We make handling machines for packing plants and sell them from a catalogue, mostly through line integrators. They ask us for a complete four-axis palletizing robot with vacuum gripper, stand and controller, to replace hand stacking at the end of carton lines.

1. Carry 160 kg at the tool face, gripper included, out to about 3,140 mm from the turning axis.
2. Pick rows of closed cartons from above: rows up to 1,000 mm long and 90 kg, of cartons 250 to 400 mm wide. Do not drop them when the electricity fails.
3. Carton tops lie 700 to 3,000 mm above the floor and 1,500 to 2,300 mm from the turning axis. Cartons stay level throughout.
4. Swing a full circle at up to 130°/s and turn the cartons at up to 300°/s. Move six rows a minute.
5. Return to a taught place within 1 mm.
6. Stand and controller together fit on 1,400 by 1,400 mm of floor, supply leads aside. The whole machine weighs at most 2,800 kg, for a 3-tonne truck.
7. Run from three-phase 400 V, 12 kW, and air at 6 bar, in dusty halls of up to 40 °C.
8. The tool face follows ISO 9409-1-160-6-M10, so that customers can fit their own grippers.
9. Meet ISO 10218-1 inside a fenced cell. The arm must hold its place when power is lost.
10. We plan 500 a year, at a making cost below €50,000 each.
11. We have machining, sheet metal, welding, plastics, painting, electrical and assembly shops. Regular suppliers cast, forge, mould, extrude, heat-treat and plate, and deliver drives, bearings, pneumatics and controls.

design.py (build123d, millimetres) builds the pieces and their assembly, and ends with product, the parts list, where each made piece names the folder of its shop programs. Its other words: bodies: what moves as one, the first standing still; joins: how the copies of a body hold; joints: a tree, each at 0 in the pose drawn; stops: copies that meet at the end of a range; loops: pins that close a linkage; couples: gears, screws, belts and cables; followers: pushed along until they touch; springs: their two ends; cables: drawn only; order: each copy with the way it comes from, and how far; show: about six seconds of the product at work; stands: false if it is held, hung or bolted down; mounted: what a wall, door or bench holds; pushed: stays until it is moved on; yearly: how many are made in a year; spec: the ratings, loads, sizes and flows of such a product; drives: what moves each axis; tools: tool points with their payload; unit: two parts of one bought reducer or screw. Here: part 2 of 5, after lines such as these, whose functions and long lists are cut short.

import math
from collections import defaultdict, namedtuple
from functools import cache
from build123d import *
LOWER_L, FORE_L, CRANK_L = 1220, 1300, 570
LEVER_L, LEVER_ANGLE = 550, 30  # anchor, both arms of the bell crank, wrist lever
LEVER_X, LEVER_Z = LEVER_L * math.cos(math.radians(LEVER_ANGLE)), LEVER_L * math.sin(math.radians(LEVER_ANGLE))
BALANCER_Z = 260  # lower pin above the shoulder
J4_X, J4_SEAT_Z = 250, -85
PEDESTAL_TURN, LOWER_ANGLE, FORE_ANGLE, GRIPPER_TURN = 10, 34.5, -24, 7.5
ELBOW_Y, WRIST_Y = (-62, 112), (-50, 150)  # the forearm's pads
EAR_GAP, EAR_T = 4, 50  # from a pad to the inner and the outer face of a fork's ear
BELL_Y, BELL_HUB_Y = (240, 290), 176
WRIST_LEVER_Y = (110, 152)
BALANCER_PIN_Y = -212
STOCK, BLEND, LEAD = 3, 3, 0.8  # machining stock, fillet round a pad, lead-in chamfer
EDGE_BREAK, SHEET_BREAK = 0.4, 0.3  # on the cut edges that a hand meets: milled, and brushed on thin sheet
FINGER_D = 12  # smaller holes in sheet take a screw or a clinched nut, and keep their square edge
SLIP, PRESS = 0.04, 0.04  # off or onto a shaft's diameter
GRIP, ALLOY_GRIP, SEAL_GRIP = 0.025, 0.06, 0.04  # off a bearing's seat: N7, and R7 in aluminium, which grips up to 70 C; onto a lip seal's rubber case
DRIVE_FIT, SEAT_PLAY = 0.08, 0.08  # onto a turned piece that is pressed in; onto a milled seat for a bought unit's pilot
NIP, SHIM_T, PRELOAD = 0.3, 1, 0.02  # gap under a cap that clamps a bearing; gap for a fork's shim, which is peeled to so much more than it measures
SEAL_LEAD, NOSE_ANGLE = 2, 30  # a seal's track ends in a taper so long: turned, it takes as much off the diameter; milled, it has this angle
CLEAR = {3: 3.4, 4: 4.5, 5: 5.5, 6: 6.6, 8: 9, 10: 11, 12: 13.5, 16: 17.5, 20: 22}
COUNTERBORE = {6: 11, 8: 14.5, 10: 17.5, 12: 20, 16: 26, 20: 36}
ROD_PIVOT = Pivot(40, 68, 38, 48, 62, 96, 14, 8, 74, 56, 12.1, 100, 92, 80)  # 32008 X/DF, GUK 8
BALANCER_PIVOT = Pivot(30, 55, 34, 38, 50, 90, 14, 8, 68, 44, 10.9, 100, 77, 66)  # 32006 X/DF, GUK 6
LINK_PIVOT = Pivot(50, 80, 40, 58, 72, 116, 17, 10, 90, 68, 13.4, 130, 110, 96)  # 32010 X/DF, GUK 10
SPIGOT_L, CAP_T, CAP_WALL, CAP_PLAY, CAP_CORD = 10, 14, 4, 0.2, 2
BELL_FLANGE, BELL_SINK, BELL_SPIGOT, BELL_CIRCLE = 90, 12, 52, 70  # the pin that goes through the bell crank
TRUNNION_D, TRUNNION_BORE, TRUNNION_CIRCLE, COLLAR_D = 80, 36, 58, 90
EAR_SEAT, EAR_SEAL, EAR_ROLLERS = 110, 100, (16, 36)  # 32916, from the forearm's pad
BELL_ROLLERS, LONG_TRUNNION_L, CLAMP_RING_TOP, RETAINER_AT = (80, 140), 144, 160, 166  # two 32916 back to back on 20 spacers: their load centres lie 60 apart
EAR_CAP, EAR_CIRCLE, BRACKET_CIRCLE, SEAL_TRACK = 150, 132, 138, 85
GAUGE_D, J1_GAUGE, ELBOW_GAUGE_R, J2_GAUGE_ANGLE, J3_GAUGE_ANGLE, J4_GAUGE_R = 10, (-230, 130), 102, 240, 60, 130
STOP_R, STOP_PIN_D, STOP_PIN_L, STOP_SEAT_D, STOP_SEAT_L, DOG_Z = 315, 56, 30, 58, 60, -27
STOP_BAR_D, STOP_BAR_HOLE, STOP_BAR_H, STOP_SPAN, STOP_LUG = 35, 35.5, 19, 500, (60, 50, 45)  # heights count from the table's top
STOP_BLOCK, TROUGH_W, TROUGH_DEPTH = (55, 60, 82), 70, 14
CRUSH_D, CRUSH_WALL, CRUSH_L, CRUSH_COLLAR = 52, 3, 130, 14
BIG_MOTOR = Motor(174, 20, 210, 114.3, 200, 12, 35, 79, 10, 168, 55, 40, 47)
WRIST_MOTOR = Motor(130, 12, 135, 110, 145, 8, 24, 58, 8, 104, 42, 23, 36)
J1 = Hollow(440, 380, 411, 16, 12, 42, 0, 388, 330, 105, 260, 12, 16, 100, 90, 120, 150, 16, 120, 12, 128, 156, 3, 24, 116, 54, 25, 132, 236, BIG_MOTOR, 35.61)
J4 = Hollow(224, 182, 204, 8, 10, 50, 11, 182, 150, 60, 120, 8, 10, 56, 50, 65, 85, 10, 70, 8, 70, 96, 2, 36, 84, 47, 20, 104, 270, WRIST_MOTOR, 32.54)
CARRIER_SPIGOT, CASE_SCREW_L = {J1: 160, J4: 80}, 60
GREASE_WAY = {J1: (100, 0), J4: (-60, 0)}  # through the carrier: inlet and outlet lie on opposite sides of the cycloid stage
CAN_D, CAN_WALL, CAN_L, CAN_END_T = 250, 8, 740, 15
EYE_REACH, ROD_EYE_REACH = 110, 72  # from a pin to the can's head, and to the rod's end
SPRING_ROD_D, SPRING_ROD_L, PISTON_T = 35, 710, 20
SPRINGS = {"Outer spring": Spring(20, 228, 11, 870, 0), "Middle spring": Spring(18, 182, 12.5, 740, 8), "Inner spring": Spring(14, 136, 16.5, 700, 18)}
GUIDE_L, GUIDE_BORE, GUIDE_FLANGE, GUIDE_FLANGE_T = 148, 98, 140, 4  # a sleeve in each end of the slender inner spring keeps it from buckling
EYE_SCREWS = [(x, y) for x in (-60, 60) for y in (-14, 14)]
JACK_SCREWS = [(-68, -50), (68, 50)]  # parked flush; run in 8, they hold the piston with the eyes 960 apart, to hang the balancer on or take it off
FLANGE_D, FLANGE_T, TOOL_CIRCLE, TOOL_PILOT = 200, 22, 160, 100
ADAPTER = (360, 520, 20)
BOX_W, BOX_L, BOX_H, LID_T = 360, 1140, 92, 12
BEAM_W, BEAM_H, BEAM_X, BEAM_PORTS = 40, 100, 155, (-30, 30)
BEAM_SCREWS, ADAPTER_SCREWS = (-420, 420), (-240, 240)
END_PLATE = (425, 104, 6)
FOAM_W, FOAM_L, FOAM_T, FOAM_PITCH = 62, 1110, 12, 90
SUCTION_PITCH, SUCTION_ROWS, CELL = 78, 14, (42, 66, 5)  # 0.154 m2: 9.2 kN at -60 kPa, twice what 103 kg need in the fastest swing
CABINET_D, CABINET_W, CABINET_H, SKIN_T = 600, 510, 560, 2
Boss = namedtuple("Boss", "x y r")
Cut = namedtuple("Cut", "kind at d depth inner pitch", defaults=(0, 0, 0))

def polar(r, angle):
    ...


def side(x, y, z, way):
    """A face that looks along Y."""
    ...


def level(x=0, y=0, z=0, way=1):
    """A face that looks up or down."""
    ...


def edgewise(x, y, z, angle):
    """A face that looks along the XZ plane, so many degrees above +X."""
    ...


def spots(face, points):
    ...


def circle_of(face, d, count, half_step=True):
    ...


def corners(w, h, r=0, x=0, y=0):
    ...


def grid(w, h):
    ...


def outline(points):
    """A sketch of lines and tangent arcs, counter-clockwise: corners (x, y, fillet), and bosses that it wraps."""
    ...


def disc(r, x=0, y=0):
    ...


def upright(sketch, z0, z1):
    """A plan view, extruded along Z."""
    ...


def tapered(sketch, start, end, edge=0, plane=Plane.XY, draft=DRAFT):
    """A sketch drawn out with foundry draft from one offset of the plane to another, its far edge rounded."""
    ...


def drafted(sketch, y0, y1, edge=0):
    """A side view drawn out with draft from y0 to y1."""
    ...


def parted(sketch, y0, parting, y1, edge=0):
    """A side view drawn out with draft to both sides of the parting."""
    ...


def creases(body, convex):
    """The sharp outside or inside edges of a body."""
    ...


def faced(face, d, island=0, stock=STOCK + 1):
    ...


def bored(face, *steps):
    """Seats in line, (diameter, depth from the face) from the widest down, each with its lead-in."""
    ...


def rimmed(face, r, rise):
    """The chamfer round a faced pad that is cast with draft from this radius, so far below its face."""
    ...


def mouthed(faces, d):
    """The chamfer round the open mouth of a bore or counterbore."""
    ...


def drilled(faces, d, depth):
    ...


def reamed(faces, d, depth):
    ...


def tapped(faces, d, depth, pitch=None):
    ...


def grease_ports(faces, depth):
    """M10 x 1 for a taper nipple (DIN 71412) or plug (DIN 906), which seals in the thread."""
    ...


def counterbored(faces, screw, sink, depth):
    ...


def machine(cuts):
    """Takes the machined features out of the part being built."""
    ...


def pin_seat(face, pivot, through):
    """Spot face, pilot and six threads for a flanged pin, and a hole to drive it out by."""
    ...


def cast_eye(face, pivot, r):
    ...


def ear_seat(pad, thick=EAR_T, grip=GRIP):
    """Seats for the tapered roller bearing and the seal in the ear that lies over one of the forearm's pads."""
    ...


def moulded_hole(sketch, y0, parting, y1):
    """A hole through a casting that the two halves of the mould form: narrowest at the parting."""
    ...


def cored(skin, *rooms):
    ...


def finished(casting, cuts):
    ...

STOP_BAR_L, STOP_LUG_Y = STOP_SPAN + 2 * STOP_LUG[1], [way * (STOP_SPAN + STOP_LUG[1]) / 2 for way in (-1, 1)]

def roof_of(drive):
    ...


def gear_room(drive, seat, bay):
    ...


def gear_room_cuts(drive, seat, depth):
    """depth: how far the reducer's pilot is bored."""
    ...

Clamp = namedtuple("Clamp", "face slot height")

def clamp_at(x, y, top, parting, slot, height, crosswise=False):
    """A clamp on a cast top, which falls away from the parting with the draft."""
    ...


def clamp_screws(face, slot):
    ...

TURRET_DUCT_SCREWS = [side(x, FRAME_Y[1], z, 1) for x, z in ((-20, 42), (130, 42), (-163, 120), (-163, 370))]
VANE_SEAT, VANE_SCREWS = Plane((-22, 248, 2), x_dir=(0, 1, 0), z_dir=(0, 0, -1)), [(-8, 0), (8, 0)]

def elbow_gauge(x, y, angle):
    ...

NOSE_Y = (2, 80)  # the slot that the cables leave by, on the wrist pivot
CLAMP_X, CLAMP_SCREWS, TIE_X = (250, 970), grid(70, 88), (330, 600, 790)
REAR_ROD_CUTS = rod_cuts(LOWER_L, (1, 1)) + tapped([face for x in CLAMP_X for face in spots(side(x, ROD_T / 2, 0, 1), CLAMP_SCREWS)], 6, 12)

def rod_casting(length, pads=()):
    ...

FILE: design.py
def make_rear_rod():
    return finished(rod_casting(LOWER_L, CLAMP_X), REAR_ROD_CUTS)


# ================================================================ bell crank
BELL_FACE, BELL_T = side(0, BELL_Y[1], 0, 1), BELL_Y[1] - BELL_Y[0]
BELL_FRONT, BELL_REAR = side(LEVER_X, BELL_Y[0], LEVER_Z, -1), side(-LEVER_X, BELL_Y[1], LEVER_Z, 1)
BELL_PIN_FACE, BELL_HUB = side(LEVER_X, BELL_Y[1], LEVER_Z, 1), side(0, BELL_HUB_Y, 0, -1)
RETAINER_SEAT = side(0, ELBOW_Y[1] + RETAINER_AT, 0, 1)
HOOD_SEAT = Plane(BELL_FACE.origin, x_dir=(polar(1, 140)[0], 0, polar(1, 140)[1]), z_dir=(0, 1, 0))
HOOD_SCREWS = grid(100, 148)
BELL_CUTS = (faced(BELL_FACE, 236) + faced(BELL_HUB, 176) + bored(BELL_HUB, (EAR_SEAT, 9)) + faced(BELL_FRONT, 108)
             + bored(BELL_FACE, (EAR_CAP + 2, BELL_Y[1] - RETAINER_SEAT.origin.Y), (EAR_SEAT - GRIP, BELL_Y[1] - ELBOW_Y[1] - BELL_ROLLERS[0]), (EAR_SEAL, BELL_Y[1] - BELL_HUB_Y + 0.5))
             + tapped(circle_of(RETAINER_SEAT, EAR_CIRCLE, 4), 5, 13) + tapped(spots(HOOD_SEAT, HOOD_SCREWS), 6, 12) + pin_seat(BELL_REAR, ROD_PIVOT, 60)
             + faced(BELL_PIN_FACE, 108) + bored(BELL_PIN_FACE, (BELL_FLANGE + 1, BELL_SINK), (BELL_SPIGOT, BELL_T + STOCK + 0.5))
             + tapped(circle_of(BELL_PIN_FACE.offset(-BELL_SINK), BELL_CIRCLE, 6), ROD_PIVOT.screw, 18)
             + reamed([elbow_gauge(0, BELL_Y[1], angle) for angle in (J2_GAUGE_ANGLE, J3_GAUGE_ANGLE)], GAUGE_D, BELL_T))
BELL_PORT = level(0, ELBOW_Y[1] + sum(BELL_ROLLERS) / 2, -83, -1)
BELL_JIG = grease_ports([BELL_PORT], 30)


@cache
def bell_crank_casting():
    near, far, middle = BELL_Y[0] + 2, BELL_Y[1] - 2, sum(BELL_Y) / 2
    profile = outline([Boss(0, 0, 120), Boss(LEVER_X, LEVER_Z, 68), (0, 132, 150), Boss(-LEVER_X, LEVER_Z, 68)])
    panel = outline([(120, -90, 16), (478, -56, 16), (478, 56, 16), (120, 84, 16)])
    with BuildPart() as skin:
        add(parted(profile, near, middle, far, 6))
        add(drafted(disc(112), middle, BELL_Y[1] + STOCK))
        add(drafted(disc(84), middle, BELL_HUB_Y - STOCK, 4))
        add(parted(disc(50, LEVER_X, LEVER_Z), BELL_Y[0] - STOCK, middle, BELL_Y[1] + STOCK))
        add(drafted(disc(50, -LEVER_X, LEVER_Z), middle, BELL_Y[1] + STOCK))
        add(drafted(panel.rotate(Axis.Z, LEVER_ANGLE), far + 1, middle + 3, 8), mode=Mode.SUBTRACT)
        add(drafted(panel.rotate(Axis.Z, 180 - LEVER_ANGLE), near - 1, middle - 3, 8), mode=Mode.SUBTRACT)
        add(moulded_hole(disc(EAR_SEAL / 2 - 6), BELL_HUB_Y - 5, middle, BELL_Y[1] + 5), mode=Mode.SUBTRACT)
        fillet(creases(skin.part, convex=False), BLEND)
    return cored(skin.part)


def make_bell_crank():
    return finished(bell_crank_casting(), BELL_CUTS + BELL_JIG)


# ================================================================ wrist housing
WRIST_PADS = [side(0, y, 0, way) for y, way in zip(WRIST_Y, (-1, 1))]
WRIST_PIN = side(LEVER_X, WRIST_LEVER_Y[1], LEVER_Z, 1)
WRIST_PARTING, WRIST_TOP, WRIST_FRONT = 130, 28, 374
WRIST_EAR_R, WRIST_PIN_R = 77, 50  # cast pads
J4_SEAT = level(J4_X, 0, J4_SEAT_Z)
WRIST_PORT = side(J4_X, -196, -28, -1)  # grease inlet; the outlet is in the tool flange
WRIST_CUTS = ([cut for pad in WRIST_PADS for cut in ear_seat(pad, grip=ALLOY_GRIP) + tapped(circle_of(pad.offset(EAR_T), EAR_CIRCLE, 4), 5, 13)]
              + pin_seat(WRIST_PIN, ROD_PIVOT, 20) + gear_room_cuts(J4, J4_SEAT, J4.gear_z + J4.gear_t + 5) + reamed([level(J4_X - J4_GAUGE_R, 0, J4_SEAT_Z - 5, -1)], GAUGE_D, 12))
for face, r in [(pad.offset(EAR_T), WRIST_EAR_R) for pad in WRIST_PADS] + [(WRIST_PIN, WRIST_PIN_R)]:
    WRIST_CUTS += rimmed(face, r, abs(face.origin.Y - WRIST_PARTING))
WRIST_CLAMP = clamp_at(178, sum(NOSE_Y) / 2, WRIST_TOP, WRIST_PARTING, 54, 40, True)
WRIST_JIG = grease_ports([WRIST_PORT], 36) + tapped(clamp_screws(*WRIST_CLAMP[:2]), 6, 12)


@cache
def wrist_casting():
    """A gear case with a fork behind it and a braced lever on its left."""
    mid, (near, far) = WRIST_PARTING, WRIST_LEVER_Y
    right, left = WRIST_Y[0] - EAR_T, WRIST_Y[1] + EAR_T
    case_side = outline([(90, -92, 16), (WRIST_FRONT, -92, 16), (WRIST_FRONT, WRIST_TOP, 12), (90, WRIST_TOP, 16)])
    case_plan = outline([(70, -84), (150, -84, 30), (178, -190, 30), (322, -190, 30), (378, -22, 100), (378, 160, 20), (70, 160)])
    fork = outline([Boss(0, 0, 84), (190, -88, 12), (190, 24, 12), (110, 34, 60)])
    lever = outline([(84, -40, 10), (372, -84, 12), Boss(LEVER_X, LEVER_Z, 62), (84, 44, 10)])
    windows = ([(166, 44, 8), (290, 44, 14), (290, 136, 12)], [(386, 40, 8), (470, 190, 14), (408, 226, 14), (336, 170, 8), (374, 150, 14)])
    webs = ([(116, 36, 8), (338, 36, 8), (338, 214, 8)], [(352, 36, 8), (403, 36, 8), (484, 204, 10), (424, 226, 40), (398, 261, 10), (352, 225, 8)])  # sunk between rim and rib
    with BuildPart() as skin:
        add(parted(case_side, -200, mid, 170) & upright(case_plan, -100, 50))
        add(tapered(outline(corners(70, 56, 8)), -10, 0, 3, WRIST_PORT))  # pad round the grease inlet
        add(parted(fork, right + 2, mid, left - 2, 5))
        add(parted(disc(WRIST_EAR_R), right - STOCK, mid, left + STOCK))
        gap = parted(outline([(-130, -130, 12), (40, -130, 12), (82, -24, 60), (150, 90, 12), (150, 130, 12), (-130, 130, 12)]), WRIST_Y[0] - EAR_GAP, mid, WRIST_Y[1] + EAR_GAP, 3)
        blade = parted(lever, near, mid, far - 2, 8).cut(*[half for points in windows for half in moulded_hole(outline(points), near - 1, mid, far)])
        add(blade)
        add([drafted(outline(points), far, far - 12, 4) for points in webs], mode=Mode.SUBTRACT)
        add(drafted(disc(WRIST_PIN_R, LEVER_X, LEVER_Z), mid, far + STOCK))
    pockets = [parted(outline(corners(width, 78, 12, x, -34)), floor, mid, 200, 6).cut(tapered(disc(13, x, floor + 3), -80, -20, 8))  # a boss stands in each
               for x, width, floor in ((J4_X - 6, 84, 112), (329, 52, 82))]
    bay = upright(outline([Boss(0, 0, 86), Boss(0, -120, 50)]), 35, roof_of(J4) - 2)
    hollow = upright(outline([(40, -50), (96, -50, 8), (100, -68, 8), (156, -68, 8), (134, 0, 110), (150, 66, 110), (184, 100, 10), (184, 140, 8), (168, 176, 10), (96, 176, 10), (90, 150, 8), (40, 150)]), -68, 6)
    return cored(skin.part, gear_room(J4, J4_SEAT, bay), gap.cut(blade).fuse(hollow), *pockets)


def make_wrist_housing():
    return finished(wrist_casting(), WRIST_CUTS + WRIST_JIG)


# ================================================================ turned pieces; half sections (diameter, z), counter-clockwise
def chamfered(section, size=0.5):
    """The half section with every square outside corner broken."""
    out = []
    for before, here, after in zip(section[-1:] + section, section, section[1:] + section[:1]):
        a, b = (Vector((p[0] - here[0]) / 2, p[1] - here[1]) for p in (before, after))
        roomy, a, b = min(a.length, b.length) > 1.5, a.normalized(), b.normalized()
        square = here[0] > 0 and roomy and b.cross(a).Z > 0.99
        out += [(here[0] + 2 * size * v.X, here[1] + size * v.Y) for v in (a, b)] if square else [here]
    return out


def turned(section, cuts=()):
    with BuildPart() as piece:
        with BuildSketch(Plane.XZ):
            Polygon([(d / 2, z) for d, z in chamfered(section)], align=None)
        revolve(axis=Axis.Z)
        if cuts:
            machine(cuts)
    return piece.part


def stepped(start, *steps):
    """The run of a half section from height start through steps (diameter, up to this height)."""
    heights = [start] + [z for _, z in steps]
    return [point for z0, (d, z1) in zip(heights, steps) for point in ((d, z0), (d, z1))]


def track_end(d, z):
    """The upper end of a seal's track."""
    return [(d, z - SEAL_LEAD), (d - SEAL_LEAD, z)]


def sleeve(outside, bore):
    """A half section from its outside run and its bore: one diameter, or a run of its own."""
    inside = bore if isinstance(bore, list) else [(bore, outside[0][1]), (bore, outside[-1][1])]
    return outside + inside[::-1]


# ---------------------------------------------------------------- overhung pivots
PIN_THREAD_L, PIN_RELIEF, PIN_PITCH = 15, 3, 1.5


def pin_nose(p, start, fit):
    """Seal track, journal, relief and thread."""
    return ([(p.shoulder, start)] + track_end(p.shoulder, p.rollers_from)
            + stepped(p.rollers_from, (p.journal + fit, p.rollers_to - PIN_RELIEF), (p.thread - 2.4, p.rollers_to), (p.thread, p.rollers_to + PIN_THREAD_L)))


def pin_section(p):
    return sleeve(stepped(-SPIGOT_L, (p.journal - SLIP, 0), (p.flange, p.flange_t)) + pin_nose(p, p.flange_t, 0.01), 0)


# The upper rod lies between bell crank and wrist lever, so this pin is pushed through from outside by hand and screwed on; its journal is h5, and the nut clamps the cones.
BELL_PIN_HEAD = level(z=BELL_SINK - BELL_T - ROD_PIVOT.flange_t, way=-1)
BELL_PIN = sleeve(stepped(BELL_PIN_HEAD.origin.Z, (BELL_FLANGE, BELL_SINK - BELL_T), (BELL_SPIGOT - SLIP / 2, ROD_PIVOT.flange_t)) + pin_nose(ROD_PIVOT, ROD_PIVOT.flange_t, 0), 0)
BELL_PIN_SCREWS = circle_of(BELL_PIN_HEAD, BELL_CIRCLE, 6)
BELL_PIN_CUTS = counterbored(BELL_PIN_SCREWS, ROD_PIVOT.screw, ROD_PIVOT.screw + 0.5, ROD_PIVOT.flange_t + 1) + mouthed(BELL_PIN_SCREWS, COUNTERBORE[ROD_PIVOT.screw])


def make_bell_pin():
    return turned(BELL_PIN, BELL_PIN_CUTS)


def pin_cuts(p):
    return counterbored(circle_of(level(z=p.flange_t), p.circle, 6), p.screw, p.screw + 0.5, p.flange_t + 1)


def make_balancer_pin():
    return turned(pin_section(BALANCER_PIVOT), pin_cuts(BALANCER_PIVOT))


def make_rod_pin():
    return turned(pin_section(ROD_PIVOT), pin_cuts(ROD_PIVOT))


def make_link_pin():
    return turned(pin_section(LINK_PIVOT), pin_cuts(LINK_PIVOT))


def cap_groove(p):
    """Diameter, from and to; the O-ring is squeezed by a fifth."""
    return p.seat - 1.6 * CAP_CORD, -4.6, -1.6


def cap_section(p):
    (d, low, high), spigot = cap_groove(p), p.seat - CAP_PLAY
    return sleeve(stepped(-6 - NIP, (spigot, low), (d, high), (spigot, 0), (p.cap, CAP_T)), stepped(-6 - NIP, (p.seat - 8, CAP_T - CAP_WALL), (0, CAP_T)))


def cap_cuts(circle, thick):
    return drilled(circle_of(level(z=thick), circle, 4), CLEAR[5], thick + 1)


def pivot_cap_cuts(p):
    """Grease goes in at the middle, through both rows of rollers, and out under the seal, whose lip looks outward."""
    return cap_cuts(p.cap_circle, CAP_T) + tapped([level(z=CAP_T)], 10, CAP_WALL + 2, 1)


def make_balancer_cap():
    return turned(cap_section(BALANCER_PIVOT), pivot_cap_cuts(BALANCER_PIVOT))


def make_rod_cap():
    return turned(cap_section(ROD_PIVOT), pivot_cap_cuts(ROD_PIVOT))


def make_link_cap():
    return turned(cap_section(LINK_PIVOT), pivot_cap_cuts(LINK_PIVOT))


# ---------------------------------------------------------------- elbow and wrist
COLLAR_T, EAR_CAP_T, BRACKET_T = 8, 6, 16
CAP_REACH = EAR_T - EAR_ROLLERS[1] - 0.5  # the preload holds a fork's outer rings on their shoulders
RETAINER_REACH = RETAINER_AT - BELL_ROLLERS[1] + NIP
BRACKET_H = ELBOW_Y[0] - EAR_T - BALANCER_PIN_Y
TRUNNION_SINK, RING_CIRCLE, RING_SINK, COLLAR_FROM = 12, 64, 6.5, EAR_ROLLERS[1] + SHIM_T
TRUNNION = sleeve(stepped(-SPIGOT_L, (TRUNNION_D - SLIP, COLLAR_FROM), (COLLAR_D, EAR_ROLLERS[1] + COLLAR_T)), 0)
# The long trunnion's collar parts two pairs of bearings: before it a shim preloads the fork's, and against its back the ring clamps the bell crank's.
LONG_TRUNNION = sleeve(stepped(-SPIGOT_L, (TRUNNION_D - SLIP, COLLAR_FROM)) + [(COLLAR_D - SEAL_LEAD, COLLAR_FROM), (COLLAR_D, COLLAR_FROM + SEAL_LEAD)]
                       + track_end(COLLAR_D, BELL_ROLLERS[0]) + stepped(BELL_ROLLERS[0], (TRUNNION_D - SLIP, LONG_TRUNNION_L)), TRUNNION_BORE)
TRUNNION_SCREWS, LONG_TRUNNION_SCREWS = (circle_of(level(z=z), TRUNNION_CIRCLE, 6) for z in (EAR_ROLLERS[1] + COLLAR_T, LONG_TRUNNION_L))
TRUNNION_CUTS = counterbored(TRUNNION_SCREWS, 10, TRUNNION_SINK, 55)
LONG_TRUNNION_CUTS = (counterbored(LONG_TRUNNION_SCREWS, 10, TRUNNION_SINK, 80) + tapped(circle_of(level(z=LONG_TRUNNION_L), RING_CIRCLE, 6, False), 6, 14)
                      + drilled(circle_of(level(z=-SPIGOT_L, way=-1), TRUNNION_CIRCLE, 6), CLEAR[10], 78))
CLAMP_RING = sleeve(stepped(BELL_ROLLERS[1], (COLLAR_D, BELL_ROLLERS[1] + COLLAR_T)) + [(SEAL_TRACK, BELL_ROLLERS[1] + COLLAR_T)] + track_end(SEAL_TRACK, CLAMP_RING_TOP),
                    stepped(BELL_ROLLERS[1], (TRUNNION_D, LONG_TRUNNION_L + 1), (TRUNNION_BORE, CLAMP_RING_TOP)))
RING_SCREWS = circle_of(level(z=CLAMP_RING_TOP), RING_CIRCLE, 6, False)
CLAMP_RING_CUTS = counterbored(RING_SCREWS, 6, RING_SINK, CLAMP_RING_TOP - LONG_TRUNNION_L)
LINER_WALL, LINER_Z = 1.5, (-49, CLAMP_RING_TOP + 3)  # keeps the cables off the trunnion and the forearm's bore
EAR_CAP_SECTION = sleeve(stepped(-CAP_REACH, (EAR_SEAT - CAP_PLAY, 0), (EAR_CAP, EAR_CAP_T)), stepped(-CAP_REACH, (EAR_SEAT - 8, 0), (0, EAR_CAP_T)))
EAR_CAP_PORT = level(z=EAR_CAP_T)
EAR_CAP_CUTS = cap_cuts(EAR_CIRCLE, EAR_CAP_T) + tapped([EAR_CAP_PORT], 10, EAR_CAP_T + 2, 1)
RETAINER_SEAL_TOP = CLAMP_RING_TOP - 1 - RETAINER_AT
RETAINER = sleeve(stepped(-RETAINER_REACH, (EAR_SEAT - CAP_PLAY, 0), (EAR_CAP, EAR_CAP_T)),
                  stepped(-RETAINER_REACH, (EAR_SEAT - 6, RETAINER_SEAL_TOP - 11), (EAR_SEAL, RETAINER_SEAL_TOP), (EAR_SEAL - 8, EAR_CAP_T)))
BRACKET = sleeve(stepped(-CAP_REACH, (EAR_SEAT - CAP_PLAY, 0), (160, BRACKET_T)) + [(112, BRACKET_T), (BALANCER_PIVOT.flange, BRACKET_H)], stepped(-CAP_REACH, (EAR_SEAT - 8, 0), (0, BRACKET_H)))
BRACKET_CUTS = (bored(level(z=BRACKET_H), (BALANCER_PIVOT.journal, SPIGOT_L + 1)) + tapped(circle_of(level(z=BRACKET_H), BALANCER_PIVOT.circle, 6), 8, 18)
                + drilled(circle_of(level(z=BRACKET_T), BRACKET_CIRCLE, 10), CLEAR[10], BRACKET_T + 1))
BRACKET_PORT = edgewise(54, 0, 34, 0)
BRACKET_JIG = grease_ports([BRACKET_PORT], 58) + drilled([level(way=-1)], 6, 34)


def make_trunnion():
    return turned(TRUNNION, TRUNNION_CUTS)


def make_long_trunnion():
    return turned(LONG_TRUNNION, LONG_TRUNNION_CUTS)


def make_trunnion_liner():
    with BuildPart() as liner:
        with BuildSketch(level(z=LINER_Z[0])):
            Circle(TRUNNION_BORE / 2 - 0.05)
            Circle(TRUNNION_BORE / 2 - LINER_WALL, mode=Mode.SUBTRACT)
        extrude(amount=LINER_Z[1] - LINER_Z[0])
    return liner.part


def make_clamp_ring():
    return turned(CLAMP_RING, CLAMP_RING_CUTS)


def make_wrist_cap():
    return turned(EAR_CAP_SECTION, EAR_CAP_CUTS)


def make_bearing_retainer():
    return turned(RETAINER, cap_cuts(EAR_CIRCLE, EAR_CAP_T))


def make_balancer_bracket():
    return turned(BRACKET, BRACKET_CUTS + BRACKET_JIG)


# ---------------------------------------------------------------- J1 stop
# The turret's pin slides a block along a bar until it meets one of two tubes, 3 degrees past half a turn either way. A tube bears the drive's peak torque (25 kN).
# At rated load, top speed and full reach, arm and rotor bring 11 kJ: the tube folds at 130 kN over 86 of its 93 mm, 16 degrees, and is then renewed.
# The pin's seat is pressed with 220 MPa meanwhile, the bar bent with 620 and the lug with 110.
STOP_PIN = sleeve(stepped(-STOP_SEAT_L, (STOP_SEAT_D + DRIVE_FIT, 0), (STOP_PIN_D, STOP_PIN_L)), 0)
BLOCK_RISE = STOP_BLOCK[2] / 2 - TROUGH_DEPTH + 2 - STOP_BAR_H  # of the block's middle above the bar; the trough's floor keeps it upright
STOP_BLOCK_CUTS = bored(level(z=STOP_BLOCK[1] / 2), (STOP_BAR_HOLE, STOP_BLOCK[1] + 0.5))
CRUSH_TUBE = sleeve(stepped(-CRUSH_COLLAR, (CRUSH_D, CRUSH_L)), stepped(-CRUSH_COLLAR, (STOP_BAR_HOLE, 0), (CRUSH_D - 2 * CRUSH_WALL, CRUSH_L)))
CRUSH_SET_SCREW = side(0, CRUSH_D / 2, -CRUSH_COLLAR / 2, 1)
CRUSH_TUBE_CUTS = tapped([CRUSH_SET_SCREW], 6, 12)


def make_stop_pin():
    return turned(STOP_PIN)


def make_stop_bar():
    with BuildPart() as bar:
        with BuildSketch():
            Circle(STOP_BAR_D / 2)
        extrude(amount=STOP_BAR_L / 2, both=True)
    return bar.part


def make_stop_block():
    with BuildPart() as slider:
        with BuildSketch(), Locations((0, BLOCK_RISE)):
            Rectangle(*STOP_BLOCK[::2])
        extrude(amount=STOP_BLOCK[1] / 2, both=True)
        machine(STOP_BLOCK_CUTS)
    return slider.part


def make_crush_tube():
    return turned(CRUSH_TUBE, CRUSH_TUBE_CUTS)


# ---------------------------------------------------------------- gears and cable tubes of J1 and J4
# The teeth are hobbed last, in steel tempered to 300 HB, so that no quench warps them: 590 MPa on J1's flanks at peak torque and 430 on J4's, of 720 allowed.
BACKLASH, WASHER_T = 0.05, 4  # backlash in modules


def gear_teeth(module, teeth):
    """The outline of an involute spur gear, 20 degrees, with a tooth on +X."""
    pitch, angle = module * teeth / 2, math.radians(20)
    base, root, tip = pitch * math.cos(angle), pitch - 1.25 * module, pitch + module
    start = max(base, root)
    radii = [start + (tip - start) * f for f in (0, 0.1, 0.35, 0.65, 1)]
    half = [math.degrees((math.pi / 2 - BACKLASH) / teeth + math.tan(angle) - angle - math.tan(math.acos(base / r)) + math.acos(base / r)) for r in radii]
    edges = []
    for k in range(teeth):
        at, step = 360 * k / teeth, 360 / teeth
        for way in (-1, 1):
            edges.append(Edge.make_spline([Vector(polar(r, at + way * h)) for r, h in zip(radii, half)]))
            if root < start:
                edges.append(Edge.make_line(polar(root, at + way * half[0]), polar(start, at + way * half[0])))
        edges.append(Edge.make_three_point_arc(polar(tip, at - half[-1]), polar(tip, at), polar(tip, at + half[-1])))
        edges.append(Edge.make_three_point_arc(polar(root, at + half[0]), polar(root, at + step / 2), polar(root, at + step - half[0])))
    return Face(Wire(edges))


def pinion_section(drive):
    low, shaft = drive.gear_z - 2, drive.motor.shaft
    return sleeve(stepped(low, (drive.module * (drive.pinion + 2), low + drive.gear_t + 4), (shaft + 20, drive.pad - 16)), shaft)


def keyway_reach(motor):
    return motor.shaft / 2 + 3.3  # DIN 6885


def pinion(drive):
    with BuildPart() as gear:
        add(turned(pinion_section(drive)))
        extrude(gear_teeth(drive.module, drive.pinion), drive.pad, dir=(0, 0, 1), mode=Mode.INTERSECT)
        with BuildSketch():
            Rectangle(keyway_reach(drive.motor), drive.motor.key, align=(Align.MIN, Align.CENTER))
        extrude(amount=drive.pad, mode=Mode.SUBTRACT)
    return gear.part


def gear_cuts(drive):
    top = level(z=drive.gear_t)
    return bored(top, (drive.hub, drive.gear_t + 0.5)) + drilled(circle_of(top, drive.gear_circle, 6), CLEAR[8], drive.gear_t + 1)


def gear_windows(drive):
    return [(*polar(125, 60 * k), 56) for k in range(6)] if drive is J1 else []


def centre_gear(drive):
    with BuildPart() as gear:
        extrude(gear_teeth(drive.module, drive.gear), drive.gear_t, dir=(0, 0, 1))
        for x, y, d in gear_windows(drive):
            with Locations((x, y)):
                Hole(d / 2)
        machine(gear_cuts(drive))
    return gear.part


def cable_tube_section(drive):
    return sleeve(stepped(NIP - drive.drop - 6, (drive.tube + 10, -drive.drop), (drive.tube + 2 + DRIVE_FIT, 30 - drive.drop), (drive.tube, drive.pad + 10)), drive.bore)


def washer_section(motor):
    return sleeve(stepped(0, (motor.shaft + 14, WASHER_T)), CLEAR[8])


def make_j1_pinion():
    return pinion(J1)


def make_j4_pinion():
    return pinion(J4)


def make_j1_centre_gear():
    return centre_gear(J1)


def make_j4_centre_gear():
    return centre_gear(J4)


def make_j1_cable_tube():
    return turned(cable_tube_section(J1))

def make_j4_cable_tube():
    return turned(cable_tube_section(J4))


def make_j1_pinion_washer():
    return turned(washer_section(BIG_MOTOR))


def make_j4_pinion_washer():
    return turned(washer_section(WRIST_MOTOR))


# ---------------------------------------------------------------- tool flange, ISO 9409-1-160-6-M10; Z = 0 is the tool face
TOOL_FLANGE = sleeve(stepped(0, (FLANGE_D, FLANGE_T)), stepped(0, (TOOL_PILOT, 8), (J4.bore, FLANGE_T - 6), (CARRIER_SPIGOT[J4], FLANGE_T)))
TOOL_DOWEL = [(TOOL_CIRCLE / 2, 0)]
FLANGE_CUTS = (counterbored(circle_of(level(way=-1), J4.out_circle, J4.out_screws), 10, 11, FLANGE_T + 1)
               + tapped(circle_of(level(way=-1), TOOL_CIRCLE, 6), 10, FLANGE_T + 3) + reamed(spots(level(way=-1), TOOL_DOWEL), 10, 12))
FLANGE_PORT = edgewise(-FLANGE_D / 2, 0, FLANGE_T / 2, 180)  # J4's grease outlet
FLANGE_JIG = grease_ports([FLANGE_PORT], 45) + drilled([level(*GREASE_WAY[J4], FLANGE_T)], 6, FLANGE_T / 2)
CENTRING_RING = sleeve(stepped(-6, (TOOL_PILOT - SLIP, 7.5)), 84)


def make_tool_flange():
    return turned(TOOL_FLANGE, FLANGE_CUTS + FLANGE_JIG)


def make_centring_ring():
    return turned(CENTRING_RING)


# ================================================================ balancer; Z runs from the elbow's pin toward the turret's
def spring_seats(end):
    """Steps (diameter, height): each pilots one spring and carries the next; the last holds the inner spring's guide."""
    outer, middle, inner = SPRINGS.values()
    return [(spring.outside - 2 * spring.wire - 2, top) for spring, top in ((outer, middle.seat), (middle, inner.seat - GUIDE_FLANGE_T))] + [(GUIDE_BORE + DRIVE_FIT, end)]


# The rod runs in a greased bush behind a wiper, and the piston on a guide band in the honed can, 350 or more apart
CAN_BORE, CAN_SPIGOT, BUSH_D, FOOT_HUB, GREASE_Z = CAN_D - 2 * CAN_WALL, 10, 50, 36, -36
BAND_GROOVE, GREASE_GROOVE, WIPER = (CAN_BORE - 3, -15, -5), (BUSH_D - 2.5, GREASE_Z - 3, GREASE_Z + 3), (SPRING_ROD_D, 45, 7)  # grooves: diameter, from, to
CAN_HEAD = sleeve(stepped(0, (CAN_D, CAN_END_T), (CAN_BORE - 0.5, CAN_END_T + CAN_SPIGOT)), 34)  # the hole clears the piston's screw; the eye's foot shuts it
CAN_HEAD_CUTS = tapped(spots(level(way=-1), EYE_SCREWS + JACK_SCREWS), 12, CAN_END_T + CAN_SPIGOT + 4)
CAN_FOOT = sleeve([(d, -CAN_SPIGOT - z) for d, z in stepped(0, *spring_seats(FOOT_HUB))[::-1]] + stepped(-CAN_SPIGOT, (CAN_BORE - 0.2, 0), (CAN_D, CAN_END_T)), BUSH_D)
FOOT_PORTS = [level(0, -37, CAN_END_T), side(0, -spring_seats(0)[-1][0] / 2, GREASE_Z, -1)]  # nipple, and the plug of the cross hole
CAN_FOOT_CUTS = (tapped(FOOT_PORTS, 10, 10, 1) + drilled(FOOT_PORTS[:1], 6, CAN_END_T - GREASE_Z + 3) + drilled(FOOT_PORTS[1:], 5, 28)
                 + tapped(circle_of(level(z=CAN_END_T), 180, 4), 10, 15))  # these four hold the can in the press
BUSH_Z = (-CAN_SPIGOT - FOOT_HUB, CAN_END_T + 4)
BUSH = sleeve(stepped(BUSH_Z[0], (BUSH_D + DRIVE_FIT, GREASE_GROOVE[1]), GREASE_GROOVE[::2], (BUSH_D + DRIVE_FIT, CAN_END_T), (BUSH_D + 10, BUSH_Z[1])),
              stepped(BUSH_Z[0], (SPRING_ROD_D + 0.1 + DRIVE_FIT, BUSH_Z[1] - WIPER[2]), (WIPER[1], BUSH_Z[1])))  # the bore closes as it is pressed in
BUSH_CUTS = drilled([side(0, -GREASE_GROOVE[0] / 2, GREASE_Z, -1)], 4, 10)
PISTON = sleeve(stepped(-PISTON_T, (CAN_BORE - 1.2, BAND_GROOVE[1]), BAND_GROOVE[::2], (CAN_BORE - 1.2, 0), *spring_seats(28)), stepped(-PISTON_T, (CLEAR[20], 0), (SPRING_ROD_D + 0.1, 28)))
PISTON_VENTS = drilled(circle_of(level(z=-PISTON_T, way=-1), 66, 4), 16, PISTON_T + 29)
GUIDE_D = SPRINGS["Inner spring"].outside - 2 * SPRINGS["Inner spring"].wire - 3
SPRING_GUIDE = sleeve(stepped(0, (GUIDE_FLANGE, GUIDE_FLANGE_T), (GUIDE_D, GUIDE_L - 12)) + [(GUIDE_D - 3, GUIDE_L)], GUIDE_BORE)
ROD_END_CUTS = tapped([level(way=-1), level(z=SPRING_ROD_L)], 20, 36)
EYE_FACE, EYE_R, EYE_FOOT_T = side(0, -BALANCER_PIVOT.eye_t / 2, 0, -1), BALANCER_PIVOT.eye / 2 - 1, 28
CAN_EYE_SCREWS = spots(level(z=EYE_REACH - EYE_FOOT_T, way=-1), EYE_SCREWS)
CAN_EYE_CUTS = cast_eye(EYE_FACE, BALANCER_PIVOT, EYE_R) + faced(level(z=EYE_REACH), 180) + drilled(spots(level(z=EYE_REACH), EYE_SCREWS), CLEAR[12], EYE_FOOT_T + 4)
CAN_EYE_CUTS += [Cut("sink", face.offset(3), COUNTERBORE[12], 3) for face in CAN_EYE_SCREWS]
ROD_EYE_CUTS = cast_eye(EYE_FACE, BALANCER_PIVOT, EYE_R) + faced(level(z=-ROD_EYE_REACH, way=-1), 90) + tapped([level(z=-ROD_EYE_REACH, way=-1)], 20, 30)


@cache
def eye_casting(on_can):
    half, r, foot, neck = BALANCER_PIVOT.eye_t / 2, EYE_R, EYE_REACH - EYE_FOOT_T - 2, -ROD_EYE_REACH - STOCK
    if on_can:
        body = [Boss(0, 0, r - 2), (r - 2, foot, 3), (78, foot, 4), (78, EYE_REACH + STOCK, 4), (-78, EYE_REACH + STOCK, 4), (-78, foot, 4), (2 - r, foot, 3)]
    else:
        body = [Boss(0, 0, r - 2), (-28, neck, 4), (28, neck, 4)]
    with BuildPart() as skin:
        add(parted(outline(body), 1 - half, 0, half - 1, 2))
        add(parted(disc(r), -half - STOCK, 0, half + STOCK, 4))
    return cored(skin.part)


def make_can_eye():
    return finished(eye_casting(True), CAN_EYE_CUTS)


def make_rod_eye():
    return finished(eye_casting(False), ROD_EYE_CUTS)


def make_balancer_can():
    with BuildPart() as can:
        with BuildSketch():
            Circle(CAN_D / 2)
            Circle(CAN_BORE / 2, mode=Mode.SUBTRACT)
        extrude(amount=CAN_L)
    return can.part


def make_can_head():
    return turned(CAN_HEAD, CAN_HEAD_CUTS)


def make_can_foot():
    return turned(CAN_FOOT, CAN_FOOT_CUTS)


def make_rod_bush():
    return turned(BUSH, BUSH_CUTS)


def make_balancer_piston():
    return turned(PISTON, PISTON_VENTS)


def make_spring_guide():
    return turned(SPRING_GUIDE)


def make_balancer_rod():
    with BuildPart() as rod:
        with BuildSketch():
            Circle(SPRING_ROD_D / 2)
        extrude(amount=SPRING_ROD_L)
        machine(ROD_END_CUTS)
    return rod.part


BALANCER_L = math.dist(polar(LOWER_L, LOWER_ANGLE), (0, BALANCER_Z))
PISTON_AT = BALANCER_L - ROD_EYE_REACH - SPRING_ROD_L
CAN_FOOT_AT = EYE_REACH + CAN_END_T + CAN_L


def fitted_length(spring):
    return CAN_FOOT_AT - CAN_SPIGOT - PISTON_AT - 2 * spring.seat


def coil(name):
    spring = SPRINGS[name]
    with BuildPart() as piece:
        with BuildSketch():
            Circle(spring.outside / 2)
            Circle(spring.outside / 2 - spring.wire, mode=Mode.SUBTRACT)
        extrude(amount=fitted_length(spring))
    return piece.part


def make_outer_spring():
    return coil("Outer spring")


def make_middle_spring():
    return coil("Middle spring")


def make_inner_spring():
    return coil("Inner spring")


# ================================================================ sheet and plate
# base: the flat that stays put, counter-clockwise, underside on Z = 0. Bends have an inside radius of one thickness.
# A flange runs from one point of the base's edge to another, with legs (angle, flat length[, flare at its start, at its end]).
# An opening is (face, width, height, corner radius); cuts are drilled after cutting; edge is the break on the cut edges.
Sheet = namedtuple("Sheet", "t base flanges openings cuts edge", defaults=((), (), (), 0))
Panel = namedtuple("Panel", "root face angle start end flare_start flare_end length")


def panels(sheet, flange):
    """The legs of one flange: where each bend starts, and the underside of the flat beyond it (X along the bend, Y away from it)."""
    (p, q), legs = (Vector(point) for point in flange[:2]), flange[2]
    root, start, end = Plane(q, x_dir=p - q, z_dir=(0, 0, 1)), 0, (q - p).length
    for angle, length, *flare in legs:
        at_p, at_q = flare or (0, 0)
        hinge = root.origin + root.z_dir * (2 * sheet.t if angle > 0 else -sheet.t)
        turn = Axis((0, 0, 0), root.x_dir)
        face = Plane(hinge + (root.origin - hinge).rotate(turn, angle), x_dir=root.x_dir, z_dir=root.z_dir.rotate(turn, angle))
        yield Panel(root, face, angle, start, end, start - at_q, end + at_p, length)
        root, start, end = spots(face, [(0, length)])[0], start - at_q, end + at_p


def deburred(sheet, blank, edges):
    return blank.chamfer(sheet.edge, None, edges) if sheet.edge else blank


def flat_of(sheet, points, bends=()):
    """A flat of the sheet, with its cut edges broken on both faces; bends: the Y at which it runs on uncut."""
    flat = upright(outline(points), 0, sheet.t)
    return deburred(sheet, flat, [edge for edge in flat.faces().filter_by(Plane.XY).edges() if all(abs(edge.center().Y - y) > 0.01 for y in bends)])


def folded(sheet):
    t = sheet.t
    with BuildPart() as piece:
        add(flat_of(sheet, sheet.base))
        for legs in (list(panels(sheet, flange)) for flange in sheet.flanges):
            if sheet.edge:  # the base keeps its full thickness at a flange's root
                add(legs[0].root * flat_of(sheet, [(0, -t), (legs[0].end, -t), (legs[0].end, 0), (0, 0)], (-t, 0)))
            for leg in legs:
                edge = Face(Wire.make_polygon([(leg.start, 0, 0), (leg.end, 0, 0), (leg.end, 0, t), (leg.start, 0, t)]))
                bend = Solid.revolve(edge, abs(leg.angle), Axis((0, 0, 2 * t), (1, 0, 0)) if leg.angle > 0 else Axis((0, 0, -t), (-1, 0, 0)))
                flat = flat_of(sheet, [(leg.start, 0), (leg.end, 0), (leg.flare_end, leg.length), (leg.flare_start, leg.length)], (0,) if leg is legs[-1] else (0, leg.length))
                add([leg.root * deburred(sheet, bend, bend.edges().filter_by(GeomType.CIRCLE)), leg.face * flat])
        if sheet.openings:
            add([face * upright(disc(r) if w == h == 2 * r else outline(corners(w, h, r)), -t - 0.1, t + 0.1) for face, w, h, r in sheet.openings], mode=Mode.SUBTRACT)
        mouths = [edge for face in piece.faces() for rim in face.inner_wires() if rim.length > math.pi * FINGER_D for edge in rim.edges()]
        if sheet.edge and mouths:
            chamfer(mouths, sheet.edge)
        if sheet.cuts:
            machine(sheet.cuts)
    return piece.part


def holes(faces, d):
    return [(face, d, d, d / 2) for face in faces]


def slots(faces, w, h):
    return [(face, w, h, min(w, h) / 2) for face in faces]


def tray(t, w, l, h, openings=()):
    """An open box of these outside sizes, with a relief at each corner."""
    base = grid(w - 4 * t, l - 4 * t)
    return Sheet(t, base, [(base[k - 1], base[k], [(90, h - 2 * t)]) for k in range(4)], openings, edge=SHEET_BREAK)


def channel(t, length, w, h, foot=0, openings=(), edge=0):
    """A U along X of these outside sizes; with feet, a hat."""
    base = grid(length, w - 4 * t)
    legs = [(90, h - 4 * t), (-90, foot)] if foot else [(90, h - 2 * t)]
    return Sheet(t, base, [(base[0], base[1], legs), (base[2], base[3], legs)], openings, edge=edge)


# ---------------------------------------------------------------- vane under the turret's frame, for a zone switch of the cell
SWITCH_VANE = channel(3, 32, 50, 60, 0, holes(spots(level(), VANE_SCREWS), CLEAR[6]))


def make_switch_vane():
    return folded(SWITCH_VANE)


# ---------------------------------------------------------------- cable ducts; a comb under four screws grips the cables at each end of the two loops
DUCT_T, DUCT_H, ROD_DUCT_W, ROD_DUCT_H, HOOD_H = 1.5, 42, 60, 30, 62
COMB_SCREWS, COMB_DROP = grid(36, 36), 14.5  # the cables run so far under the sheet
TURRET_COMB, HOOD_COMB = Plane((-110, 365, 0), x_dir=(0, 1, 0), z_dir=(0, 0, 1)), level(118)
ROD_COMBS = [level(x - sum(CLAMP_X) / 2) for x in CLAMP_X]
DUCT_LEGS, DUCT_WALL = [(90, DUCT_H - 4 * DUCT_T), (-90, 20)], [(90, DUCT_H - 3 * DUCT_T)]
TURRET_DUCT = Sheet(DUCT_T, [(-147, 58), (146, 58), (146, 132), (-73, 132), (-73, 400), (-147, 400)],
                    [((-147, 58), (146, 58), DUCT_LEGS), ((-147, 400), (-147, 58), DUCT_LEGS), ((146, 132), (70, 132), DUCT_WALL), ((-73, 290), (-73, 400), DUCT_WALL)],
                    holes([level(face.origin.X, face.origin.Z, DUCT_H) for face in TURRET_DUCT_SCREWS], 7) + holes(spots(TURRET_COMB, COMB_SCREWS), CLEAR[5]), edge=SHEET_BREAK)
ROD_DUCT = channel(DUCT_T, CLAMP_X[1] - CLAMP_X[0] + 100, ROD_DUCT_W, ROD_DUCT_H, 0, holes([face for comb in ROD_COMBS for face in spots(comb, COMB_SCREWS)], CLEAR[5]), SHEET_BREAK)
DUCT_CLAMP = channel(DUCT_T, 96, ROD_DUCT_W + 2 * DUCT_T + 1, ROD_DUCT_H + DUCT_T, 20, holes(spots(level(z=ROD_DUCT_H + DUCT_T), CLAMP_SCREWS), 7) + holes(spots(level(), COMB_SCREWS), CLEAR[5]))
HOOD = Sheet(DUCT_T, [(-24, -59), (150, -59), (150, 59), (-24, 59)],
             [((-24, 59), (-24, -59), [(45, 80)]), ((-24, -59), (150, -59), [(90, HOOD_H - 4 * DUCT_T, 54, 0), (-90, 21)]),
              ((150, 59), (-24, 59), [(90, HOOD_H - 4 * DUCT_T, 0, 54), (-90, 21)])], holes(spots(level(z=HOOD_H), HOOD_SCREWS), 7) + holes(spots(HOOD_COMB, COMB_SCREWS), CLEAR[5]),
             edge=SHEET_BREAK)


def make_turret_duct():
    return folded(TURRET_DUCT)


def make_rod_duct():
    return folded(ROD_DUCT)


def make_duct_clamp():
    return folded(DUCT_CLAMP)


def make_elbow_hood():
    return folded(HOOD)


# ================================================================ gripper; Y runs along it
BEAM_L, BOX_T = BOX_L, 4
SUCTION = [(0, SUCTION_PITCH * (k - (SUCTION_ROWS - 1) / 2)) for k in range(SUCTION_ROWS)]
FOAM_X = [FOAM_PITCH * (k - 1.5) for k in range(4)]
ADAPTER_BOLTS = [(way * BEAM_X, y) for way in (-1, 1) for y in ADAPTER_SCREWS]
BEAM_BOLTS = [(way * BEAM_X, y) for way in (-1, 1) for y in BEAM_SCREWS]
END_SCREWS = [(way * BEAM_X, y) for way in (-1, 1) for y in BEAM_PORTS]
EJECTOR_X, UNIT_SCREWS = 196, [(0, -14), (0, 14)]
LID_PORTS = [(x, -494) for x in (-90, 90, 0)]  # the ejectors' hoses and the relief valve
INSERT_D, LOAD_WASHER_T, COIL_R, ADAPTER_BORE = 12, 4, 88, 56
LID_CLAMP = Clamp(level(-COIL_R, -150), 26, 20)  # on the lid's top, at the end of J4's slack coil
BOX_PORTS = [Plane((way * BOX_W / 2, -500, 68), x_dir=(0, way, 0), z_dir=(way, 0, 0)) for way in (-1, 1)]
ADAPTER_PLATE = Sheet(ADAPTER[2], corners(*ADAPTER[:2], 20), (), holes([level()], ADAPTER_BORE),
                      bored(level(z=ADAPTER[2]), (TOOL_PILOT, 6)) + drilled(circle_of(level(z=ADAPTER[2]), TOOL_CIRCLE, 6), CLEAR[10], ADAPTER[2] + 1)
                      + drilled(spots(level(z=ADAPTER[2]), ADAPTER_BOLTS), CLEAR[8], ADAPTER[2] + 1) + reamed(spots(level(z=ADAPTER[2]), TOOL_DOWEL), 10.02, 12), EDGE_BREAK)
END_PLATE_SHEET = Sheet(END_PLATE[2], corners(*END_PLATE[:2], 4), (), holes(spots(level(), END_SCREWS), CLEAR[8])
                        + holes([face for x in (-EJECTOR_X, 0, EJECTOR_X) for face in spots(level(x), UNIT_SCREWS)], CLEAR[6]), edge=SHEET_BREAK)
BOX_LID = Sheet(LID_T, corners(BOX_W + 10, BOX_L, 6), (), holes(spots(level(), LID_PORTS), 44),
                reamed(spots(level(z=LID_T), ADAPTER_BOLTS + BEAM_BOLTS), INSERT_D, LID_T + 1) + tapped(clamp_screws(LID_CLAMP.face.offset(LID_T), LID_CLAMP.slot), 6, LID_T + 2), EDGE_BREAK)
RESTRICTOR, BOSS_H, BOX_END_Y = 1.5, 14, BOX_L / 2 - 12  # a cell that no carton covers leaks 13 l/min
BOX_FLOOR = grid(BOX_W - 4 * BOX_T, BOX_L - 10)
VACUUM_BOX = Sheet(BOX_T, BOX_FLOOR, [(BOX_FLOOR[k - 1], BOX_FLOOR[k], [(90, BOX_H - 2 * BOX_T)]) for k in (0, 2)], holes(BOX_PORTS, 28.3),
                   drilled([face for x in FOAM_X for face in spots(level(x, way=-1), SUCTION)], RESTRICTOR, BOX_T + 1), SHEET_BREAK)
BOX_END = Sheet(BOX_T, [(x, y, BOX_T * (y < 0)) for x, y in grid(BOX_W - 2 * BOX_T - 0.6, BOX_H - BOX_T)])
# Only a shallow plenum over the floor and a header at the ejectors' end are pumped down: with the cells 7 litres, in about 0.3 s
PLENUM_H, HEADER_Y, HEADER_H = 6, -450, 74
PLENUM_FLOOR = [point[:2] for point in corners(BOX_W - 2 * BOX_T - 0.1, BOX_END_Y - HEADER_Y, y=(BOX_END_Y + HEADER_Y) / 2)]
PLENUM_PORTS = spots(level(z=HEADER_H + BOX_T), LID_PORTS)
# Three ribs are welded to the floor, and to the roof through its slots: they bear vacuum and blow-off alike, and leave spans of 90 (12 MPa at 46 kPa, should the relief valve stick).
RIBS = [(FOAM_PITCH * k, (BOX_END_Y + HEADER_Y) / 2) for k in (-1, 0, 1)]
RIB_SLOTS = slots([level(x, y + 100 * (k - 4.5)) for x, y in RIBS for k in range(10)], 10, 40)
PLENUM_ROOF = Sheet(BOX_T, PLENUM_FLOOR, [(*PLENUM_FLOOR[:2], [(90, HEADER_H - 3 * BOX_T), (-90, BOX_END_Y + HEADER_Y - 3 * BOX_T)])], holes(PLENUM_PORTS, 28.3) + RIB_SLOTS)
BOX_RIB = Sheet(PLENUM_H, grid(20, BOX_END_Y - HEADER_Y - 40))
SENSOR, SENSOR_PAD_T = (24, 44, 16), 12
SENSOR_PAD = Sheet(SENSOR_PAD_T, corners(*SENSOR[:2], 3), cuts=tapped(spots(level(z=SENSOR_PAD_T), UNIT_SCREWS), 5, SENSOR_PAD_T + 2))
PORT_BOSS, PORT_BOSS_CUTS = sleeve(stepped(-BOX_T, (28, 0), (34, BOSS_H)), 0), tapped([level(z=BOSS_H)], 20, BOSS_H + BOX_T + 5)
FOAM_STRIP = Sheet(FOAM_T, corners(FOAM_W, FOAM_L, 3), (), [(face, *CELL) for face in spots(level(), SUCTION)])
BEAM_CHAMBERS = [corners(8, 44, 2, x, y) for x, y in grid(24, 48)]  # the screws go through the solid web between them
BEAM_CUTS = (drilled([level(0, y, BEAM_H / 2) for y in BEAM_SCREWS + ADAPTER_SCREWS], CLEAR[8], BEAM_H / 2)
             + drilled([level(0, y, -BEAM_H / 2, -1) for y in BEAM_SCREWS + ADAPTER_SCREWS], CLEAR[8], BEAM_H / 2)
             + tapped([side(0, way * BEAM_L / 2, z, way) for way in (-1, 1) for z in BEAM_PORTS], 8, 22))


def make_adapter_plate():
    return folded(ADAPTER_PLATE)


def make_gripper_beam():
    with BuildPart() as beam:
        with BuildSketch(Plane.XZ):
            RectangleRounded(BEAM_W, BEAM_H, 2)
            add([outline(chamber) for chamber in BEAM_CHAMBERS], mode=Mode.SUBTRACT)
        extrude(amount=BEAM_L / 2, both=True)
        machine(BEAM_CUTS)
    return beam.part


def make_end_plate():
    return folded(END_PLATE_SHEET)


def make_box_lid():
    return folded(BOX_LID)


def make_vacuum_box():
    return folded(VACUUM_BOX)


def make_box_end():
    return folded(BOX_END)


def make_plenum_roof():
    return folded(PLENUM_ROOF)


def make_box_rib():
    return folded(BOX_RIB)


def make_sensor_pad():
    return folded(SENSOR_PAD)


def make_port_boss():
    return turned(PORT_BOSS, PORT_BOSS_CUTS)


def make_foam_strip():
    return folded(FOAM_STRIP)


# ================================================================ controller cabinet; X points out of its door
# The chassis is a bulkhead, welded in all round and sealed at its seams. Behind it the fans blow outside air down over the amplifier's heat sink and the
# regeneration resistor. The room before it, with all terminals, is dust-tight and gives off its heat through walls and the door's heat exchanger: 10 K at the usual 350 W, 26 K at 1 kW
RIM, CHASSIS_X, CHASSIS_T, DOOR_BOX_H, DOOR_BOX_X, DOOR_GAP = 22, -200, 3, 24, 80, 2
INNER_W, DOORWAY = CABINET_W - 2 * SKIN_T, (450, 504)
DOOR_SCREWS, HANDLE_SPAN, HANDLES = grid(474, 500), 110, [(40, -225), (40, 225)]
TRANSFORMER_X, TRANSFORMER_FEET, FLOOR_SCREWS = 130, grid(200, 300), [(CHASSIS_X + 40, y) for y in (-200, 100)]
FANS, FAN_SCREWS, BACK_SCREWS, EXCHANGER_SCREWS = [(x, 150) for x in (-150, 0, 150)], grid(105, 105), (-200, 200), grid(408, 418)
HEAT_SINK, CHASSIS_GROMMET, EXCHANGER_ROOM = (200, 200, 55), (-40, 515), (384, 404)
GROMMET_HOLES = [(8, -5, 0)] + [(4, *polar(7, angle)) for angle in (-60, 0, 60)]  # diameter and place of the resistor's lead and the fans'
BOARD, BOARD_AT, BOARD_SCREWS = (200, 130, 1.6), (118, 150), [(47 * k, y) for k in range(-2, 3) for y in (-60, 60)]
MAINS_EARTH, BONDING, WALL_EARTH, DOOR_EARTH = (190, 45), (140, 45), (-100, 60), (150, -236)  # earth studs
DUCT_EARTH, BACK_EARTH = (-215, 60), (-225, -140)
BOARD_PLUGS = {"stop": (-82, 50), "pendant": (-47, 50), "gate": (-4, 50), "processor": (52, 50),
               "supply": (-84, -50), "brakes": (-42, -50), "line": (4, -50), "precharge": (44, -50), "main": (84, -50)}
# bought units on the chassis: width, height, depth, and their place across and up
CHASSIS_UNITS = {"Servo amplifier": (240, 250, 170, 100, 385), "Processor unit": (80, 180, 170, -180, 420), "Power supply": (70, 130, 125, -97, 445),
                 "Line contactor": (55, 85, 110, -110, 295), "Main contactor": (55, 85, 110, -51, 295), "Precharge resistor": (60, 85, 40, -22, 140),
                 "Precharge contactor": (45, 85, 90, -80, 140), "Secondary breaker": (54, 85, 75, -135, 140), "Branch fuses": (54, 50, 70, -185, 268)}
EAR_H, EAR_SHEET = 14, 3  # the units' mounting ears
ROOF = level(z=CABINET_H, way=-1)
RIGHT_WALL, LEFT_WALL = side(0, -CABINET_W / 2, 0, -1), Plane((0, CABINET_W / 2, 0), x_dir=(-1, 0, 0), z_dir=(0, 1, 0))
SOCKET_AT, = spots(RIGHT_WALL, [(-130, 122)])
BREAKER_AT, STOP_AT, GATE_AT, PENDANT_AT, GLAND_AT = spots(LEFT_WALL, [(-170, 440), (-60, 470), (-80, 390), (-80, 325), (-170, 280)])
SOCKET_SCREWS, BREAKER_SCREWS, STOP_SCREWS, REGEN_AT, REGEN_SCREWS = grid(70, 148), [(0, -50), (0, 50)], [(-30, 0), (30, 0)], (0, -62), grid(400, 80)
BACK_WALL = edgewise(-CABINET_D / 2, 0, CABINET_H / 2, 0)
BACK_FIXINGS = {way: [side(13 - CABINET_D / 2, way * CABINET_W / 2, CABINET_H / 2 + z, way) for z in BACK_SCREWS] for way in (-1, 1)}


def cabinet_side(wall, openings):
    return Sheet(SKIN_T, corners(CABINET_D, CABINET_H, 4, y=CABINET_H / 2), (), [(Plane(wall.location.inverse() * face.location), *size) for face, *size in openings], edge=SHEET_BREAK)


def unit_screws(name):
    w, h, *_ = CHASSIS_UNITS[name]
    return grid(w - 100, h + EAR_H) if w > 200 else [(0, way * (h + EAR_H) / 2) for way in (-1, 1)]


CABINET_RIGHT = cabinet_side(RIGHT_WALL, [(SOCKET_AT, 82, 120, 4)] + holes(spots(SOCKET_AT, SOCKET_SCREWS) + BACK_FIXINGS[-1], CLEAR[5]))
CABINET_LEFT = cabinet_side(LEFT_WALL, holes([BREAKER_AT, STOP_AT], 42) + holes([GLAND_AT, GATE_AT, PENDANT_AT], 25.5) + holes(spots(LEFT_WALL, [WALL_EARTH]), 6)
                            + holes(spots(BREAKER_AT, BREAKER_SCREWS) + [face for at in (STOP_AT, GATE_AT, PENDANT_AT) for face in spots(at, STOP_SCREWS)] + BACK_FIXINGS[1], CLEAR[5]))
CABINET_ROOF = channel(SKIN_T, CABINET_D - 2 * RIM, INNER_W, RIM)
CABINET_FLOOR = CABINET_ROOF._replace(openings=holes(spots(level(TRANSFORMER_X), TRANSFORMER_FEET) + spots(level(), FLOOR_SCREWS), CLEAR[8]))
CABINET_BACK = tray(SKIN_T, INNER_W, CABINET_H, RIM, holes([face for at in FANS for face in spots(level(*at), FAN_SCREWS)] + spots(level(*REGEN_AT), REGEN_SCREWS), CLEAR[5])
                    + slots([level(x + 11 * k, y) for x, y in FANS for k in range(-4, 5)], 7, 90) + slots([level(16 * k, -195) for k in range(-12, 13)], 7, 126)
                    + holes([Plane(BACK_WALL.location.inverse() * face.offset(-SKIN_T).location) for way in (-1, 1) for face in BACK_FIXINGS[way]], 6.4) + holes([level(*BACK_EARTH)], 6))
CABINET_FRONT = tray(SKIN_T, INNER_W, CABINET_H, RIM, [(level(), *DOORWAY, 10)] + holes(spots(level(), DOOR_SCREWS), 8.7))
CABINET_DOOR = Sheet(SKIN_T, corners(INNER_W - 8, CABINET_H - 8, 6), (), holes(spots(level(), DOOR_SCREWS), CLEAR[6]) + holes([level(*DOOR_EARTH)], 6)
                     + holes([level(x + way * HANDLE_SPAN / 2, y) for x, y in HANDLES for way in (-1, 1)] + spots(level(), EXCHANGER_SCREWS), CLEAR[5])
                     + slots([level(x, y) for x in (-180, -165, -125, -110) for y in (-110, 110)], 7, 180) + [(level(DOOR_BOX_X, 80), 200, 200, 10)], edge=SHEET_BREAK)
DOOR_TRAY = tray(SKIN_T, 260, 400, DOOR_BOX_H)
DOOR_BOX = DOOR_TRAY._replace(flanges=DOOR_TRAY.flanges[:3])  # open below: the heat exchanger draws its outside air here and blows it out of the door's slots
UNIT_NUTS = [face for name, unit in CHASSIS_UNITS.items() for face in spots(level(*unit[3:]), unit_screws(name))]
CHASSIS_CORNERS = [point[:2] for point in corners(INNER_W - 4 * CHASSIS_T, CABINET_H - 2 * SKIN_T - 4 * CHASSIS_T, y=CABINET_H / 2)]
CHASSIS_SIDES = [point[:2] for point in corners(INNER_W - 4 * CHASSIS_T, CABINET_H - 2 * RIM - 2, y=CABINET_H / 2)]  # between the flanges of floor and roof
CHASSIS = Sheet(CHASSIS_T, CHASSIS_CORNERS, [(*edge, [(-90, 20)]) for edge in (CHASSIS_CORNERS[:2], CHASSIS_CORNERS[2:], CHASSIS_SIDES[1:3], CHASSIS_SIDES[::-3])],
                holes(UNIT_NUTS, 6.4) + holes(spots(level(), [MAINS_EARTH, BONDING, DUCT_EARTH]), 6) + holes(spots(level(*BOARD_AT), BOARD_SCREWS), 4.2)
                + holes([level(*CHASSIS_GROMMET)], 25) + [(level(*CHASSIS_UNITS["Servo amplifier"][3:]), HEAT_SINK[0] + 4, HEAT_SINK[1] + 4, 4)])


def make_cabinet_right_side():
    return folded(CABINET_RIGHT)


def make_cabinet_left_side():
    return folded(CABINET_LEFT)


def make_cabinet_roof():
    return folded(CABINET_ROOF)


def make_cabinet_floor():
    return folded(CABINET_FLOOR)


def make_cabinet_back():
    return folded(CABINET_BACK)


def make_cabinet_front():
    return folded(CABINET_FRONT)
